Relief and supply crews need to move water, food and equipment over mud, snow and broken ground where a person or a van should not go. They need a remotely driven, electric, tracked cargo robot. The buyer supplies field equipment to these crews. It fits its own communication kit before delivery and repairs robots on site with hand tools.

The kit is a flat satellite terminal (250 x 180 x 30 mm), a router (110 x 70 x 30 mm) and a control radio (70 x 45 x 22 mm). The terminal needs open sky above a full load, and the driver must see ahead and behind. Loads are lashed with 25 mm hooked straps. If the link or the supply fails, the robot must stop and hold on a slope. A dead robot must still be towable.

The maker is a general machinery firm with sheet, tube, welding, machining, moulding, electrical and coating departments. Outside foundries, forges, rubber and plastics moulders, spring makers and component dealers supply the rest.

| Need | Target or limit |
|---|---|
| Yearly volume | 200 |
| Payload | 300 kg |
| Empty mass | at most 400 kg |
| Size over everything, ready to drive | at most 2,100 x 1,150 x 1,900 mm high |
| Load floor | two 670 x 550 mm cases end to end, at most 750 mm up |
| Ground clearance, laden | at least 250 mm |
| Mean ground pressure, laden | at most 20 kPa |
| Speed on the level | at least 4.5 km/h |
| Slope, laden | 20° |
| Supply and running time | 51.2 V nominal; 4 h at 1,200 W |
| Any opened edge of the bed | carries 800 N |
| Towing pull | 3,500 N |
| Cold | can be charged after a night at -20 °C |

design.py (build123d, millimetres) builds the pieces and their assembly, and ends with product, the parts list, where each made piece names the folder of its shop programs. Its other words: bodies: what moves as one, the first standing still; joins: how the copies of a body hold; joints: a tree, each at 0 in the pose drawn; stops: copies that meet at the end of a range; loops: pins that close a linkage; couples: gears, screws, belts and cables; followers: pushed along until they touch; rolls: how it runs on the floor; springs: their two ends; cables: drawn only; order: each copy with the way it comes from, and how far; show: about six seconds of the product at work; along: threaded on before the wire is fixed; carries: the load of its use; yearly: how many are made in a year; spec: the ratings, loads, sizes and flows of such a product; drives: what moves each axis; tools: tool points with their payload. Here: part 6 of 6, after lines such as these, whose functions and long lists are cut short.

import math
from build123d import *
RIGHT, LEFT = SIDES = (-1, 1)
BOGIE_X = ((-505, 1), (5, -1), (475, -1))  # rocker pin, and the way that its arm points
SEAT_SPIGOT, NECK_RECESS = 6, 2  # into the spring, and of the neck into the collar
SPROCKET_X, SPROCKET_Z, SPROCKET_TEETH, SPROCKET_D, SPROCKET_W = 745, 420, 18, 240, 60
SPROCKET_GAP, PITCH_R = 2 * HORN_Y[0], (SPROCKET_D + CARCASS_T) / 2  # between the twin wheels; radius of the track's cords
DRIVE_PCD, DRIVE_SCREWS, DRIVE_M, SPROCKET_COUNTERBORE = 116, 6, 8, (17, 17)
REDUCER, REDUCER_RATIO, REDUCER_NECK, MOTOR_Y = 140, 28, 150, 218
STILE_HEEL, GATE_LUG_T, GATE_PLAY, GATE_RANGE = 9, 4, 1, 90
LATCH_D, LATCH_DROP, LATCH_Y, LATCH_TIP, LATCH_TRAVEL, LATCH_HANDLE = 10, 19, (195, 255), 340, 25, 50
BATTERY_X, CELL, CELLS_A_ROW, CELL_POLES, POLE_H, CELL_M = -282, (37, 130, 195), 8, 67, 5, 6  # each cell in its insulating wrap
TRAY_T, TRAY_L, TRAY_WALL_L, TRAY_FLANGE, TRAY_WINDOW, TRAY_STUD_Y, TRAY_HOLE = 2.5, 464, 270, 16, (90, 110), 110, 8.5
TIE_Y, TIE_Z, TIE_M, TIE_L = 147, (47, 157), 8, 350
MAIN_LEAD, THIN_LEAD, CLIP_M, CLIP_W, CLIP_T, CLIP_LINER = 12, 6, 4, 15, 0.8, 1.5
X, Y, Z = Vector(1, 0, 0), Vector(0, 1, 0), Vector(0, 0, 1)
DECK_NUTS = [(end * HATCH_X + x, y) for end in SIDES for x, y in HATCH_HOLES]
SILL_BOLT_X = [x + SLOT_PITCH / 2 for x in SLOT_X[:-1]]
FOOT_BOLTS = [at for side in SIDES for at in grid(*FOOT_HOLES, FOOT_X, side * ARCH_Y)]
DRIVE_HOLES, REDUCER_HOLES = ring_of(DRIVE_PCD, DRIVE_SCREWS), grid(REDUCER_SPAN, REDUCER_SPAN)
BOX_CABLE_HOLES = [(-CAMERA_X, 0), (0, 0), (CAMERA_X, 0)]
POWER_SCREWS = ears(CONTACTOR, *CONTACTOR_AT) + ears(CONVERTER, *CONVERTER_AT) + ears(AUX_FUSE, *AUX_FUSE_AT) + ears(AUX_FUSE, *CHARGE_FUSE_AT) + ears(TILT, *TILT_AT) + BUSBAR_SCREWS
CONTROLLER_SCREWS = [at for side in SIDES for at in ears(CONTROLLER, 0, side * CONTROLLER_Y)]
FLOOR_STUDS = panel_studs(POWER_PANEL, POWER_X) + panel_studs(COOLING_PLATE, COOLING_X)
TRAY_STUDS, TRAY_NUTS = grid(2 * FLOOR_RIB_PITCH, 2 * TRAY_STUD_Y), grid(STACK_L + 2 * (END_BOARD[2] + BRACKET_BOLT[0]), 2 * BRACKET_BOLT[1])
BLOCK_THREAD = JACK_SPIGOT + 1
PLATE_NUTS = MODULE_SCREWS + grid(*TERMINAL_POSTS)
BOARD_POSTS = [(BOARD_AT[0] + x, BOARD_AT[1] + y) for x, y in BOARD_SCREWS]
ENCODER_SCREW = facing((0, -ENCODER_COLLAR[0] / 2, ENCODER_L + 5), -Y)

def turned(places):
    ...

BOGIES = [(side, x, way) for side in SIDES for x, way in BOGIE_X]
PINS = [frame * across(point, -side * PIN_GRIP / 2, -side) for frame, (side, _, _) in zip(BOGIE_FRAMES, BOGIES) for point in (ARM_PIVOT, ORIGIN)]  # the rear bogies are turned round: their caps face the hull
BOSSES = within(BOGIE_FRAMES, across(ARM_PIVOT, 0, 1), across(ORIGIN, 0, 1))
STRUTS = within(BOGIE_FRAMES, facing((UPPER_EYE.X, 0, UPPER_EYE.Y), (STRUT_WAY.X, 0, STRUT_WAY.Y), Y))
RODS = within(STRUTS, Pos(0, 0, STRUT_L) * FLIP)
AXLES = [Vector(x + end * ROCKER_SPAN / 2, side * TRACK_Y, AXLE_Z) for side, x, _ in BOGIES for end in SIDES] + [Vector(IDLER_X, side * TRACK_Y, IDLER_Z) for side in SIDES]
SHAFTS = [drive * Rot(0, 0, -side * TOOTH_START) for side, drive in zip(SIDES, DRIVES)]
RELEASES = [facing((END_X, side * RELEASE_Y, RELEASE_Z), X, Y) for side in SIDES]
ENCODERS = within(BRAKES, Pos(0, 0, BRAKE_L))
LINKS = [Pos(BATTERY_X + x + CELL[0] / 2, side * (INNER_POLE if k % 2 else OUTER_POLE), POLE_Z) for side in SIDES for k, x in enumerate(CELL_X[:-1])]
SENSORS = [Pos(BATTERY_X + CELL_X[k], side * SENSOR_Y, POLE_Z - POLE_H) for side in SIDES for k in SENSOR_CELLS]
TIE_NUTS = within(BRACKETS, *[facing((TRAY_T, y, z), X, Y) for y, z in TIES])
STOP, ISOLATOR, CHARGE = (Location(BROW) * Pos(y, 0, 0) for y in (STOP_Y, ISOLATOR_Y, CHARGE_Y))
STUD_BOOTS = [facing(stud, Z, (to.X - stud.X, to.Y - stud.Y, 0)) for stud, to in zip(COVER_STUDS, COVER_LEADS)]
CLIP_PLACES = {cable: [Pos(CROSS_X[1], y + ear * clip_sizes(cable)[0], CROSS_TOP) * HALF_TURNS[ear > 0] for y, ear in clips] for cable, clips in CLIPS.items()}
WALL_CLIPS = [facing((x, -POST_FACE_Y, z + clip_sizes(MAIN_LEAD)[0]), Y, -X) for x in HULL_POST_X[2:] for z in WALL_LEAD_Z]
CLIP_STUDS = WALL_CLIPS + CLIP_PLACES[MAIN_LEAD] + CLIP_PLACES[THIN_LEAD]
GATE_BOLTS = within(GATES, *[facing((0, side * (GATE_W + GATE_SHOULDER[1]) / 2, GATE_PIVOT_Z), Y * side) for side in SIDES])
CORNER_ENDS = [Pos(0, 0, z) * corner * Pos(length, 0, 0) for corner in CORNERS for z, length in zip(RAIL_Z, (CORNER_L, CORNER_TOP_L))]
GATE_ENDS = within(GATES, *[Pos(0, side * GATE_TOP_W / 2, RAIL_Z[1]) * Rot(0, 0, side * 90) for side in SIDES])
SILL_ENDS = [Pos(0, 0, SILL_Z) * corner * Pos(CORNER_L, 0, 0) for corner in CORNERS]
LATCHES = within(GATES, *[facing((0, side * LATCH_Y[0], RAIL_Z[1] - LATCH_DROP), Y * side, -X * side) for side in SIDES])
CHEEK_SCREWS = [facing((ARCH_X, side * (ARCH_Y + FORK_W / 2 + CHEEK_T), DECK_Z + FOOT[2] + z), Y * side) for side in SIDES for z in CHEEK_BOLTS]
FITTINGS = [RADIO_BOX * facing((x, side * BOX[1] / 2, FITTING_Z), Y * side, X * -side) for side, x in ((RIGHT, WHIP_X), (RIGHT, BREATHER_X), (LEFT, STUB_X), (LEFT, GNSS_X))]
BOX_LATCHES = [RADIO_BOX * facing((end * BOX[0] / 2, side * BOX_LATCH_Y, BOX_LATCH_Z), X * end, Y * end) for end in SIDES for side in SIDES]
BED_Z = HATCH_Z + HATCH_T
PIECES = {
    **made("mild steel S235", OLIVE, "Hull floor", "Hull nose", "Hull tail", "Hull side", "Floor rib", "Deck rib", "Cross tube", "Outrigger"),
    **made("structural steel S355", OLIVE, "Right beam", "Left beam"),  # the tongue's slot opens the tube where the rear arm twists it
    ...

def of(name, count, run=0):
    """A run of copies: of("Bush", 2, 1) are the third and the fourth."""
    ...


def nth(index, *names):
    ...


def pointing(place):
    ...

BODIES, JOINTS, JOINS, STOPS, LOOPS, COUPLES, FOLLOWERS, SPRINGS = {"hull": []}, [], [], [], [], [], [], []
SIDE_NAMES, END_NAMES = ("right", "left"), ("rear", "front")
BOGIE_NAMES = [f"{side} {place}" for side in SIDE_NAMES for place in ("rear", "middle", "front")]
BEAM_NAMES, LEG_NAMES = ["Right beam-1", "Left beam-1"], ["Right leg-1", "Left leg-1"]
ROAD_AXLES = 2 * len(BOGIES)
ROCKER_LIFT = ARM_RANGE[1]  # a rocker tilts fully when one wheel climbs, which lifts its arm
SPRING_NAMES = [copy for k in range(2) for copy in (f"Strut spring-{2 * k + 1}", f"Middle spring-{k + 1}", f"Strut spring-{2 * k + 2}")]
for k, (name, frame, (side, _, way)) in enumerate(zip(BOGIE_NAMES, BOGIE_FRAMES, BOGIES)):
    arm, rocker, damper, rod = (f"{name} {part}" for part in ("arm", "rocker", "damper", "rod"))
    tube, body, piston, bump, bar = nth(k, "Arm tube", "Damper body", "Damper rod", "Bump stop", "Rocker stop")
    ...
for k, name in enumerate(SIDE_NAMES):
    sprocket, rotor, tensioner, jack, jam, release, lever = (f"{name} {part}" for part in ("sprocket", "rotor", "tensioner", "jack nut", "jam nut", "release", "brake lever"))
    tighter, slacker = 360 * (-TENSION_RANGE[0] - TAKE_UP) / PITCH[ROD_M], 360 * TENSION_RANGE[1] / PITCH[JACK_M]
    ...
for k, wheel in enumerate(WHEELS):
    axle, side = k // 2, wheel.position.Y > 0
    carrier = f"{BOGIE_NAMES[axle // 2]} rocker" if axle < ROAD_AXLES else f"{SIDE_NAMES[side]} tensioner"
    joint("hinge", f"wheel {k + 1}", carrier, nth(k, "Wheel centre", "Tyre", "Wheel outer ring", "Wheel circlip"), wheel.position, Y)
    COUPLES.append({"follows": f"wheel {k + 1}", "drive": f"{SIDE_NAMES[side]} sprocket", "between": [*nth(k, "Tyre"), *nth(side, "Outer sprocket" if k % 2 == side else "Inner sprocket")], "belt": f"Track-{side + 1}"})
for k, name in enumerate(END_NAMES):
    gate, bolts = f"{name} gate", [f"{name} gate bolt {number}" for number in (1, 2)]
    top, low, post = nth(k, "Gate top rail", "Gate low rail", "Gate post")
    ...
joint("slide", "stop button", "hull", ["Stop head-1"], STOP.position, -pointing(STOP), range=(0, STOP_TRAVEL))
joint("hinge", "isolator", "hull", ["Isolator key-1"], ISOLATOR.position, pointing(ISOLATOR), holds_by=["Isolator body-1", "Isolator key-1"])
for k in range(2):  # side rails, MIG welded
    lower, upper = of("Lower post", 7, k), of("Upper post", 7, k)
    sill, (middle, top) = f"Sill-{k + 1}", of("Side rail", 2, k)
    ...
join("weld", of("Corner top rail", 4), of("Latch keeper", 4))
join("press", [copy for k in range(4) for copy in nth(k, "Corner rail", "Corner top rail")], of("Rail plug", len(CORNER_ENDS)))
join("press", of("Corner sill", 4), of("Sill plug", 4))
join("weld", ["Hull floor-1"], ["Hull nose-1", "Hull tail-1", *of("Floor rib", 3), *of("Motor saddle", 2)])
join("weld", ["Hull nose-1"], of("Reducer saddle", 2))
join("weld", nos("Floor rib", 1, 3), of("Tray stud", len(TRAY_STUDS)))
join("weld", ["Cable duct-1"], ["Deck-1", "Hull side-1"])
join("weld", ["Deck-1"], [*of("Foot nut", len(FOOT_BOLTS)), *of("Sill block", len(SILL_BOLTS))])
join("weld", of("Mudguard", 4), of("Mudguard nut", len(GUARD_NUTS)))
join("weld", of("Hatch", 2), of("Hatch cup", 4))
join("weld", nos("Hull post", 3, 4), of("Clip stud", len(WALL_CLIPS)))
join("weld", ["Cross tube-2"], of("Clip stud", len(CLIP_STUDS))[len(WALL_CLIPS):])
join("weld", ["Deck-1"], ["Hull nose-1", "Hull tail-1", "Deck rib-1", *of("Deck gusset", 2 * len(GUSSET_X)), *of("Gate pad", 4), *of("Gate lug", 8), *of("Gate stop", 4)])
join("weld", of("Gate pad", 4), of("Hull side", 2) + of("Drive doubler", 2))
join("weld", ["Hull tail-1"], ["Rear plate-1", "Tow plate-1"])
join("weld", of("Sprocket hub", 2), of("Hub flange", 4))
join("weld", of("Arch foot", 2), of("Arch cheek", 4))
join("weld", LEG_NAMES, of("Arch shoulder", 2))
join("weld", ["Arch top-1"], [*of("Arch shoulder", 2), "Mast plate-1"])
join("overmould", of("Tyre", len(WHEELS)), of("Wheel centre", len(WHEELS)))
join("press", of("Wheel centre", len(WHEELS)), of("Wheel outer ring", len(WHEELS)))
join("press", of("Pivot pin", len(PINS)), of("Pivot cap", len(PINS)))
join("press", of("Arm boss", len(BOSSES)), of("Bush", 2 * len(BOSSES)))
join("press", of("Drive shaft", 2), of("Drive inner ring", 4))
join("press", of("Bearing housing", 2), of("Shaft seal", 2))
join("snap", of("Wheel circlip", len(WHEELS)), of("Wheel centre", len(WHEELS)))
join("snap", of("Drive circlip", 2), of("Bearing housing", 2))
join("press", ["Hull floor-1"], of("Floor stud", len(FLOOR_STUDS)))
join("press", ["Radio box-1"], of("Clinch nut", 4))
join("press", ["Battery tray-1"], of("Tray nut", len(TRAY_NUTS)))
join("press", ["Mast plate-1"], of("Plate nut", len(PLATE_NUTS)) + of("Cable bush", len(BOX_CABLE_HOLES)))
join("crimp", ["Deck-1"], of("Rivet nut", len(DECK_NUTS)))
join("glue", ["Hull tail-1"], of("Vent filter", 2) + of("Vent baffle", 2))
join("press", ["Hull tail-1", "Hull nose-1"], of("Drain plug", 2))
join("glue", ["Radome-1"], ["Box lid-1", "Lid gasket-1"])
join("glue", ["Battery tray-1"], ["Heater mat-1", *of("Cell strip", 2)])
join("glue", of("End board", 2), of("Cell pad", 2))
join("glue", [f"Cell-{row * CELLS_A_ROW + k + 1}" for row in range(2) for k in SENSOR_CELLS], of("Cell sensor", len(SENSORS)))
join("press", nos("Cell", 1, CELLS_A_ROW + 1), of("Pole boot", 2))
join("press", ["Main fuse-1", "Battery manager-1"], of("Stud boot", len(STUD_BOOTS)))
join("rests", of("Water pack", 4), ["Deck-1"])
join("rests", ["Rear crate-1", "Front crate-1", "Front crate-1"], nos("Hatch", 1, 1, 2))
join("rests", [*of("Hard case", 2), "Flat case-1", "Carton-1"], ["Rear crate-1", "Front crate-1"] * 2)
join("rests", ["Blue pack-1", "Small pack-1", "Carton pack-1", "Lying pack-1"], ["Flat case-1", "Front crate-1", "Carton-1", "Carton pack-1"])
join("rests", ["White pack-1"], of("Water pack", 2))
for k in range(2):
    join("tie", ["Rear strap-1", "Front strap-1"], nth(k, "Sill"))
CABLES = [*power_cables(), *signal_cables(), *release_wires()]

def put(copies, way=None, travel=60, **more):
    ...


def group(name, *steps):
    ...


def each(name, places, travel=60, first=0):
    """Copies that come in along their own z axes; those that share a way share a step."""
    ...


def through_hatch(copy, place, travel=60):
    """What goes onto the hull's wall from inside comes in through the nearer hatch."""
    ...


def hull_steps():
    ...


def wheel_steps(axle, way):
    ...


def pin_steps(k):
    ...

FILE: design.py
def bogie_steps(k):
    name, plates, bushes, out = BOGIE_NAMES[k], of("Rocker plate", 2, k), of("Bush", 4, k), Y * BOGIES[k][0]
    inner, along, inboard = pointing(BOSSES[2 * k]), pointing(STRUTS[k]), -BOGIES[k][0]
    yield group(f"{name} arm", put(nth(k, "Arm tube")), put(of("Arm boss", 2, k), Y), put(of("Strut lug", 2, 2 * k + 1), Z), put(nth(k, "Arm cap"), -Z), put(nth(len(BOGIES) + k, "Eye nut"), -out),
                put(bushes[::2], -inner), put(bushes[1::2], inner))
    yield group(f"{name} rocker", put(plates[:1]), put(of("Wheel axle", 2, k), Y, 150), put(nth(k, "Rocker stop"), inner), put(plates[1:], inner, 100), put(nth(2 * k + 1, "Pin nut"), -pointing(PINS[2 * k + 1])))
    yield group(f"{name} strut", put(nth(k, "Damper body", "Damper rod", "Bump stop", "Upper eye sleeve", "Lower eye sleeve")), put([SPRING_NAMES[k]], along, 200),
                put(nth(k, "Spring collar"), path=[along * (SEAT_SPIGOT + 1), Plane(RODS[k]).x_dir * -60],
                    aside=dict.fromkeys(nth(k, "Damper rod", "Lower eye sleeve"), along * (SEAT_SPIGOT + NECK_RECESS + 2))))
    yield group(f"{name} bogie", put([f"@{name} rocker"]), put([f"@{name} arm"], Z, 100), *pin_steps(2 * k + 1), put([f"@{name} strut"], -along),
                put(nth(k, "Lower eye bolt"), out, 90), *wheel_steps(2 * k, inboard), *wheel_steps(2 * k + 1, inboard))
    yield put([f"@{name} bogie"], -Z, 150)
    yield from pin_steps(2 * k)
    yield put(nth(k, "Upper eye bolt"), out, 90)


def tensioner_steps(k):
    name, out = SIDE_NAMES[k], Y * SIDES[k]
    yield put(nth(k, "Idler spring"), -X, 210)
    yield group(f"{name} rod", put(nth(k, "Jack screw")), put(nth(k, "Block nut"), -X), put(nth(k, "Jack nut"), X, 80), put(nth(k, "Jack washer"), X), put(nth(k, "Tension rod"), X))
    yield put([f"@{name} rod"], -X, 390)
    yield group(f"{name} slider", put(nth(k, "Slider")), put(nth(k, "Nut bar"), X, 180), put(nth(ROAD_AXLES + k, "Wheel axle"), out, 120), put(nth(k, "Slider plug"), -X, 20),
                put(nth(2 * k, "Slider pad"), X, 300), put(nth(2 * k + 1, "Slider pad"), X), put(nth(k, "Pad pin"), out), *wheel_steps(ROAD_AXLES + k, -SIDES[k]))
    yield put([f"@{name} slider"], -X, 450)
    yield put(nth(k, "Pad screw"), out)
    yield put(nth(k, "Slider tongue"), out)
    yield put(nth(k, "Tension block"), path=[X * -BLOCK_THREAD, out * 100])  # the jack screw is turned into it
    yield put(of("Tongue bolt", 2, k), out)
    yield put(nth(k, "Jam nut"), X, 200)
    for copies in (of("Skid nut", 2, k), nth(k, "Track skid"), of("Skid sleeve", 2, k), of("Skid screw", 2, k)):
        yield put(copies, path=[Z * 50, out * 200])


def drive_steps(k):
    name, out, bearings = SIDE_NAMES[k], Y * SIDES[k], [nth(2 * k + n, "Drive inner ring", "Drive outer ring") for n in range(2)]
    yield group(f"{name} motor", put(nth(k, "Reducer case", "Reducer output", "Reducer input")), put(nth(k, "Motor stator", "Motor rotor"), -X), put(of("Motor screw", 4, k), -X, 40),
                put(nth(k, "Brake flange", "Brake body", "Brake plate", "Brake disc", "Brake lever", "Brake switch", "Switch plunger"), -X, 100),
                put(nth(k, "Encoder case", "Encoder hub"), -X), put(of("Brake screw", 3, k), -X, 80),
                put(nth(k, "Encoder screw"), pointing(ENCODERS[k] * ENCODER_SCREW)))
    yield put([f"@{name} motor"], path=[out * -90, Z * 70, X * -125, Z * 250])
    yield put(of("Reducer screw", len(REDUCER_HOLES), k), out)  # left a turn loose until the housing's spigot has centred the reducer
    yield put(nth(k, "Release body", "Release handle"), X, 80)
    yield through_hatch(f"Release nut-{k + 1}", RELEASES[k], 65)
    yield group(f"{name} shaft", put(nth(k, "Drive shaft")), put(bearings[0], -out, 140), put(nth(k, "Bearing spacer"), out, 170), put(bearings[1], out, 140))
    yield group(f"{name} cartridge", put(nth(k, "Bearing housing")), put([f"@{name} shaft"], -out, 200), put(nth(k, "Drive circlip"), -out, 140), put(nth(k, "Shaft seal"), out, 120),
                put(of("Drive key", 2, k), Plane(SHAFTS[k]).x_dir), put(nth(k, "Flange gasket"), -out, 140))
    yield put([f"@{name} cartridge"], out, 200)
    yield put(of("Housing screw", DRIVE_SCREWS, k), out)


def track_steps(k):
    """With the idler drawn forward, sprocket and track slide on together from the side; the outer wheels follow, so no horn crosses a wheel."""
    name, out, flanges = SIDE_NAMES[k], Y * SIDES[k], of("Hub flange", 2, k)
    yield group(f"{name} sprocket", put(nth(k, "Sprocket hub")), put(flanges[:1], -out), put(flanges[1:], out), put(nth(k, "Inner sprocket"), -out), put(nth(k, "Outer sprocket"), out),
                *[put(of(piece, DRIVE_SCREWS, run), way) for piece in ("Sprocket sleeve", "Sprocket screw") for run, way in ((k, -out), (k + 2, out))])
    yield group(f"{name} track", put([f"@{name} sprocket"]), put(nth(k, "Track"), in_place="wound"))  # laid round the sprocket on the bench
    yield put([f"@{name} track"], out, 250)
    yield put(nth(k, "Shaft washer"), out)
    yield put(nth(k, "Shaft bolt"), out)
    for axle, place in enumerate(AXLES):
        if place.Y * SIDES[k] > 0:
            yield from wheel_steps(axle, SIDES[k])


def switch_steps():
    yield put(["Stop body-1", "Stop head-1"], pointing(STOP))
    yield through_hatch("Stop nut-1", STOP)
    yield through_hatch("Stop contacts-1", STOP)
    yield through_hatch("Isolator body-1", ISOLATOR)
    yield put(["Brow nut-1"], pointing(ISOLATOR))
    yield put(["Isolator key-1"], pointing(ISOLATOR))


def electrics_steps():
    cells, unit_screws = of("Cell", 2 * CELLS_A_ROW), of("Unit screw", len(POWER_SCREWS + CONTROLLER_SCREWS))
    yield group("cooling plate", put(["Cooling plate-1"]), put(of("Motor controller", 2), Z), put(unit_screws[len(POWER_SCREWS):], Z))
    yield put(["@cooling plate"], Z, 350)
    yield group("power panel", put(["Power panel-1"]), put(["Contactor-1", "Converter-1", "Auxiliary fuse-1", "Charge fuse-1", "Tilt sensor-1", *of("Busbar", 2), *of("Board standoff", len(BOARD_POSTS))], Z),
                put(unit_screws[:len(POWER_SCREWS)], Z), put(["Vehicle board-1"], Z), put(of("Board screw", len(BOARD_POSTS)), Z))
    yield put(["@power panel"], Z, 350)
    yield group("battery cover", put(["Battery cover-1"]), put(["Battery manager-1", "Main fuse-1"], Z), put(of("Cover unit screw", 4), Z), put(of("Cover unit nut", 4), -Z))
    for k, end in enumerate(SIDES):
        yield group(f"{END_NAMES[k]} end board", put(nth(k, "End board")), put(nth(k, "Cell pad"), X * -end))
    yield group("battery", put(["Battery tray-1"]), put(of("Tray nut", len(TRAY_NUTS)), -Z), put(["Heater mat-1", *of("Cell strip", 2)], X, TRAY_L), put(["Battery bracket-1"], Z), put(["@rear end board"], Z, 250),
                *[put([cell], X, TRAY_L) for pair in zip(cells, cells[CELLS_A_ROW:]) for cell in pair], put(["@front end board"], X, 100), put(["Battery bracket-2"], X, 100),
                put(of("Tie rod", 4), X, TIE_L + 20), *each("Tie nut", TIE_NUTS), put(of("Bracket bolt", len(TRAY_NUTS)), Z),
                put(["Row barrier-1", *of("Cell sensor", len(SENSORS))], Z, 250), put([*of("Cell link", len(LINKS)), "Row link-1"], Z), put(of("Cell nut", 4 * CELLS_A_ROW), Z), put(of("Pole boot", 2), Z),
                put(["@battery cover"], Z), put(of("Cover screw", 4), Z), put(of("Stud boot", len(STUD_BOOTS)), Z))
    yield put(["@battery"], Z, 350)
    yield put(of("Stud nut", len(FLOOR_STUDS + TRAY_STUDS)), Z, 30)
    clips = of("Large clip", len(WALL_CLIPS + CLIP_PLACES[MAIN_LEAD])) + of("Small clip", len(CLIP_PLACES[THIN_LEAD]))
    for k, (clip, place) in enumerate(zip(clips, CLIP_STUDS)):
        way_in = [Y * 100, Z * 250] if place in WALL_CLIPS else [Z * 40, Vector(70, -place.position.Y, 0), Z * 250]
        yield from (put([clip], path=way_in), put(nth(k, "Clip nut"), path=way_in))
    yield put(of("Hatch gasket", 2), Z)
    for k, name in enumerate(END_NAMES):
        yield group(f"{name} hatch", put(nth(k, "Hatch")), put(of("Hatch cup", 2, k), -Z))
        yield put([f"@{name} hatch"], Z)
    yield put(of("Hatch screw", len(DECK_NUTS)), Z)


def plug_steps(name, ends, count, run):
    return [put([copy], Plane(end).x_dir, 20) for copy, end in zip(of(name, count, run), ends[count * run:])]


def rail_steps():
    for k, name in enumerate(END_NAMES):
        yield group(f"{name} gate", put(nth(k, "Gate low rail")), put(nth(k, "Gate post"), Z), put(of("Gate mid rail", 2, k), X), put(of("Gate stile", 2, k), X), put(nth(k, "Gate top rail"), Z),
                    *[put(nth(n, "Latch body", "Latch bolt"), -pointing(LATCHES[n]), 90) for n in (2 * k, 2 * k + 1)], *plug_steps("Gate plug", GATE_ENDS, 2, k))
        yield put([f"@{name} gate"], X * SIDES[k], 100)
    yield from each("Gate bolt", GATE_BOLTS, 40)
    yield from each("Gate nut", turned(GATE_BOLTS), 20)
    for k, (name, side) in enumerate(zip(SIDE_NAMES, SIDES)):
        middle, top = of("Side rail", 2, k)
        sills, middles, tops = ([put([copy], X * side * end) for copy, end in zip(of(piece, 2, k), SIDES)] for piece in ("Corner sill", "Corner rail", "Corner top rail"))
        yield group(f"{name} rail", put(nth(k, "Sill")), *sills, put(of("Lower post", 7, k), Z), put([middle], Z), *middles,
                    put(of("Upper post", 7, k), Z), put([top], Z), *tops, put(of("Latch keeper", 2, k), -Z),
                    *plug_steps("Rail plug", CORNER_ENDS, 4, k), *plug_steps("Sill plug", SILL_ENDS, 2, k))
        yield put([f"@{name} rail"], Y * side, 250)
        yield put(of("Sill sleeve", len(SILL_BOLT_X), k), Y * side)
        yield put(of("Sill bolt", len(SILL_BOLT_X), k), Y * side)
    yield put(of("Stay sleeve", 4), Z, 50)
    yield put(of("Stay bolt", 4), Z)
    yield put(of("Stay nut", 4), -Z)


def arch_steps():
    for k, name in enumerate(SIDE_NAMES):
        yield group(f"{name} foot", put(nth(k, "Arch foot")), put(of("Arch cheek", 2, k), Z))
    yield group("arch", put(["Arch top-1"]), put(of("Arch shoulder", 2), -Z), put(LEG_NAMES, -Z), put(["Mast plate-1"], Z), put(of("Plate nut", len(PLATE_NUTS)), -Z, 20),
                put(["Grommet-1"], X), *each("Leg sleeve", CHEEK_SCREWS), *[put([f"@{name} foot"], -X, 70) for name in SIDE_NAMES],
                *each("Leg bolt", CHEEK_SCREWS), *each("Leg nut", turned(CHEEK_SCREWS)))
    yield put(["@arch"], Z, 350)
    yield put(of("Foot bolt", len(FOOT_BOLTS)), Z)
    yield group("radio box", put(["Radio box-1"]), *each("Clinch nut", turned(BOX_LATCHES), 20))
    yield put(["@radio box"], Z)  # on a bead of sealant round its floor's holes
    yield put(of("Cable bush", len(BOX_CABLE_HOLES)), Z, 150)
    yield put(of("Camera", 2) + of("Camera lens", 2), -Z)
    yield put(["Router-1", "Radio-1", *of("Terminal standoff", 4)], Z, 150)
    yield put(of("Box screw", 8), Z, 150)
    for copy, place in zip(("Whip aerial-1", "Breather-1", "Stub aerial-1", "Positioning aerial-1"), FITTINGS):
        yield put([copy], pointing(place))
    yield from each("Fitting nut", turned(FITTINGS), 20)
    yield put(["Satellite terminal-1"], Z, 80)
    yield put(of("Box screw", 4, 2), Z, 80)
    yield group("lid", put(["Box lid-1"]), put(["Radome-1"], -Z), put(["Lid gasket-1"], -Z))
    yield put(["@lid"], path=[Z * 20, X * 300])
    yield from each("Draw latch", BOX_LATCHES)
    yield from each("Box screw", BOX_LATCHES, first=12)
    yield put(["Mast plug-1"], Z)


def cargo_steps():
    yield put(["Rear crate-1"], path=[Z * 20, X * 500, Z * 330])
    yield put(["Front crate-1"], Z, 330)
    yield put(of("Water pack", 4), Z, 350)
    yield put(["Hard case-1"], path=[Z * 85, X * 500])
    yield put(["Hard case-2", "Flat case-1", "White pack-1", "Small pack-1", "Carton-1"], Z)
    yield put(["Blue pack-1", "Carton pack-1"], Z, 100)
    yield put(["Lying pack-1"], Z)
    yield put(["Rear strap-1", "Front strap-1"], in_place="tied")


ORDER = [*hull_steps(), *drive_steps(0), *drive_steps(1), *switch_steps(), *electrics_steps(), *rail_steps(), *arch_steps(), *[step for k in range(len(BOGIES)) for step in bogie_steps(k)],
         *[step for k in range(2) for step in (*tensioner_steps(k), *track_steps(k))], *cargo_steps()]

PAYLOAD, MOTOR_TORQUE, MOTOR_RPM, REDUCER_EFFICIENCY = 300, 6.4, 3000, 0.94
SPROCKET_RATED, SPROCKET_SPEED = round(MOTOR_TORQUE * REDUCER_RATIO * REDUCER_EFFICIENCY), round(6 * MOTOR_RPM / REDUCER_RATIO)
SPROCKET_PEAK = 2 * SPROCKET_RATED
STRIDE = 8 * 360 / SPROCKET_TEETH  # eight ribs of the track


def tracks(right, left):
    return {"right sprocket": right, "left sprocket": left}


def forward(angle):
    return tracks(angle, angle) | {"roll": round(math.radians(angle) * PITCH_R)}


def over_bump(number):
    """The pair of bogies that rides over a bump; the others rest on the ground."""
    lifts = {name: ROCKER_LIFT * (k % len(BOGIE_X) == number) for k, name in enumerate(BOGIE_NAMES)}
    return {f"{name} {part}": way * lift for name, lift in lifts.items() for part, way in (("arm", 1), ("rocker", -1))}


def rear_gate(drawn, angle):
    return {"rear gate bolt 1": drawn, "rear gate bolt 2": drawn, "rear gate": angle}


SHOW = [*[{"move": forward(k * STRIDE) | over_bump(len(BOGIE_X) - k), "seconds": 0.7, "steady": True} for k in range(1, 5)],
        {"move": tracks(5 * STRIDE, 3 * STRIDE), "seconds": 1.2},
        {"move": rear_gate(LATCH_TRAVEL, 0), "seconds": 0.4}, {"move": rear_gate(LATCH_TRAVEL, GATE_RANGE), "seconds": 1.2}]

product = {
    "name": "Tracked cargo robot",
    "yearly": 200,
    "pieces": PIECES,
    "bodies": BODIES,
    "joins": JOINS,
    "joints": JOINTS,
    "stops": STOPS,
    "loops": LOOPS,
    "couples": COUPLES,
    "followers": FOLLOWERS,
    "springs": SPRINGS,
    # Supply rails
    #   51.2 V, 150 A: cells, main fuse, isolator, contactor and plus busbar in 35 mm2; back from the minus busbar through the battery manager.
    #   51.2 V, 10 A: from the contactor's live side through the auxiliary fuse to the converter, in 1.5 mm2.
    #   58.4 V, 25 A: from the charging socket through the 30 A charge fuse to the contactor's live side, in 4 mm2.
    #   24 V, 8 A: from the converter to the vehicle board, which feeds the brakes, the contactor's coil, the mast and the nose camera, 4.7 A in all.
    #   12 V, 1 A: from the router to the radio and the cameras.
    #   5 V, 0.5 A: the board's regulator for its logic and the tilt sensor; each motor controller gives its own to Hall sensors and encoder.
    # Drivers, inputs and cables
    #   Right and left motor: a controller each (100 A peak in the phases, 75 A from the busbars), by two supply and three phase leads of 16 mm2.
    #   Hall sensors and thermistor: the controller's sensor input, by a 6 mm cable. Encoder: its quadrature input, by a 5 mm cable.
    #   Right and left brake, 1.05 A: the board's switches Q2 and Q3, by a 5 mm cable each. Contactor's coil, 0.2 A: switch Q1, by a 4 mm cable.
    #     Each coil is clamped by a two-way suppressor, so that it drops at once. Without power, a handle on the nose frees each brake by a 2 mm wire.
    #   Stop button: in the 24 V feed of coil and brakes, by a 6 mm cable to the board's J2; pressing it cuts the drives and sets the brakes.
    #   Right and left brake switch: in series in the contactor coil's feed, by a 5 mm cable each to J9 and J10. With either handle pulled, the drives get no power; U2 reads the loop.
    #   Tilt sensor: two analogue inputs of U2, by a 4 mm cable to J11. Beyond 25 degrees of pitch or 20 of roll, the robot may only drive back.
    #     Nose up, it may go on to 36 degrees while both controllers report under 135 N m at the sprocket, so that it climbs 30 degrees unladen.
    #   Cell taps: the battery manager, by a 5 mm cable to each row. Heater mat with its thermistor: the manager, by a 5 mm cable.
    #   Four cell sensors: the manager, by a 3 mm lead each. It heats, and bars charge and regeneration, until the coldest is above 5 C; it cuts off when the warmest reaches 55 C.
    #   CAN bus: router, board, right controller, left controller and battery manager in a chain; router and manager terminate it.
    #   Mast: 24 V and CAN by a 6 mm cable through duct, socket and right leg to the router. Nose camera and lamps: 24 V and network from that socket, by a 5 mm cable.
    #   Cameras, satellite terminal and radio: the router's ports, by 5 mm cables. There is no fan.
    #   Aerials, by 3 mm coaxial cables: the positioning aerial on the router's receiver; whip and stub on the radio's two bands.
    # Long leads are clipped to the front cross tube and the hull's posts. Ring lugs and the plugs on the leads' ends are left out
    "cables": CABLES,
    "drives": [{"joint": f"{name} sprocket", "by": nth(k, "Motor stator", "Motor rotor"), "rated": SPROCKET_RATED, "peak": SPROCKET_PEAK, "speed": SPROCKET_SPEED, "brake": True}
               for k, name in enumerate(SIDE_NAMES)],
    "rolls": {"along": X, "wheels": []},
    "order": ORDER,
    "tools": [{"on": "Hatch-2", "at": (0, 0, BED_Z), "payload_kg": PAYLOAD}],
    "carries": [{"on": ["Deck-1", *of("Hatch", 2)], "newtons": round(9.81 * PAYLOAD)}],
    "show": SHOW,
    "spec": {"grams": 300000,
             "size": [1850, 1030, 1680], "volts": 51.2, "watts": 1200, "run_hours": 4, "hot": {"Heater mat-1": 35},  # watts: cruising with the rated load
             "loads": [{"joint": f"{name} sprocket", "newton_metres": SPROCKET_PEAK} for name in SIDE_NAMES] + [{"joint": f"{name} gate", "newtons": 800} for name in END_NAMES]
             + [{"on": "Tow eye-1", "newtons": 3500, "way": -X}]},
}
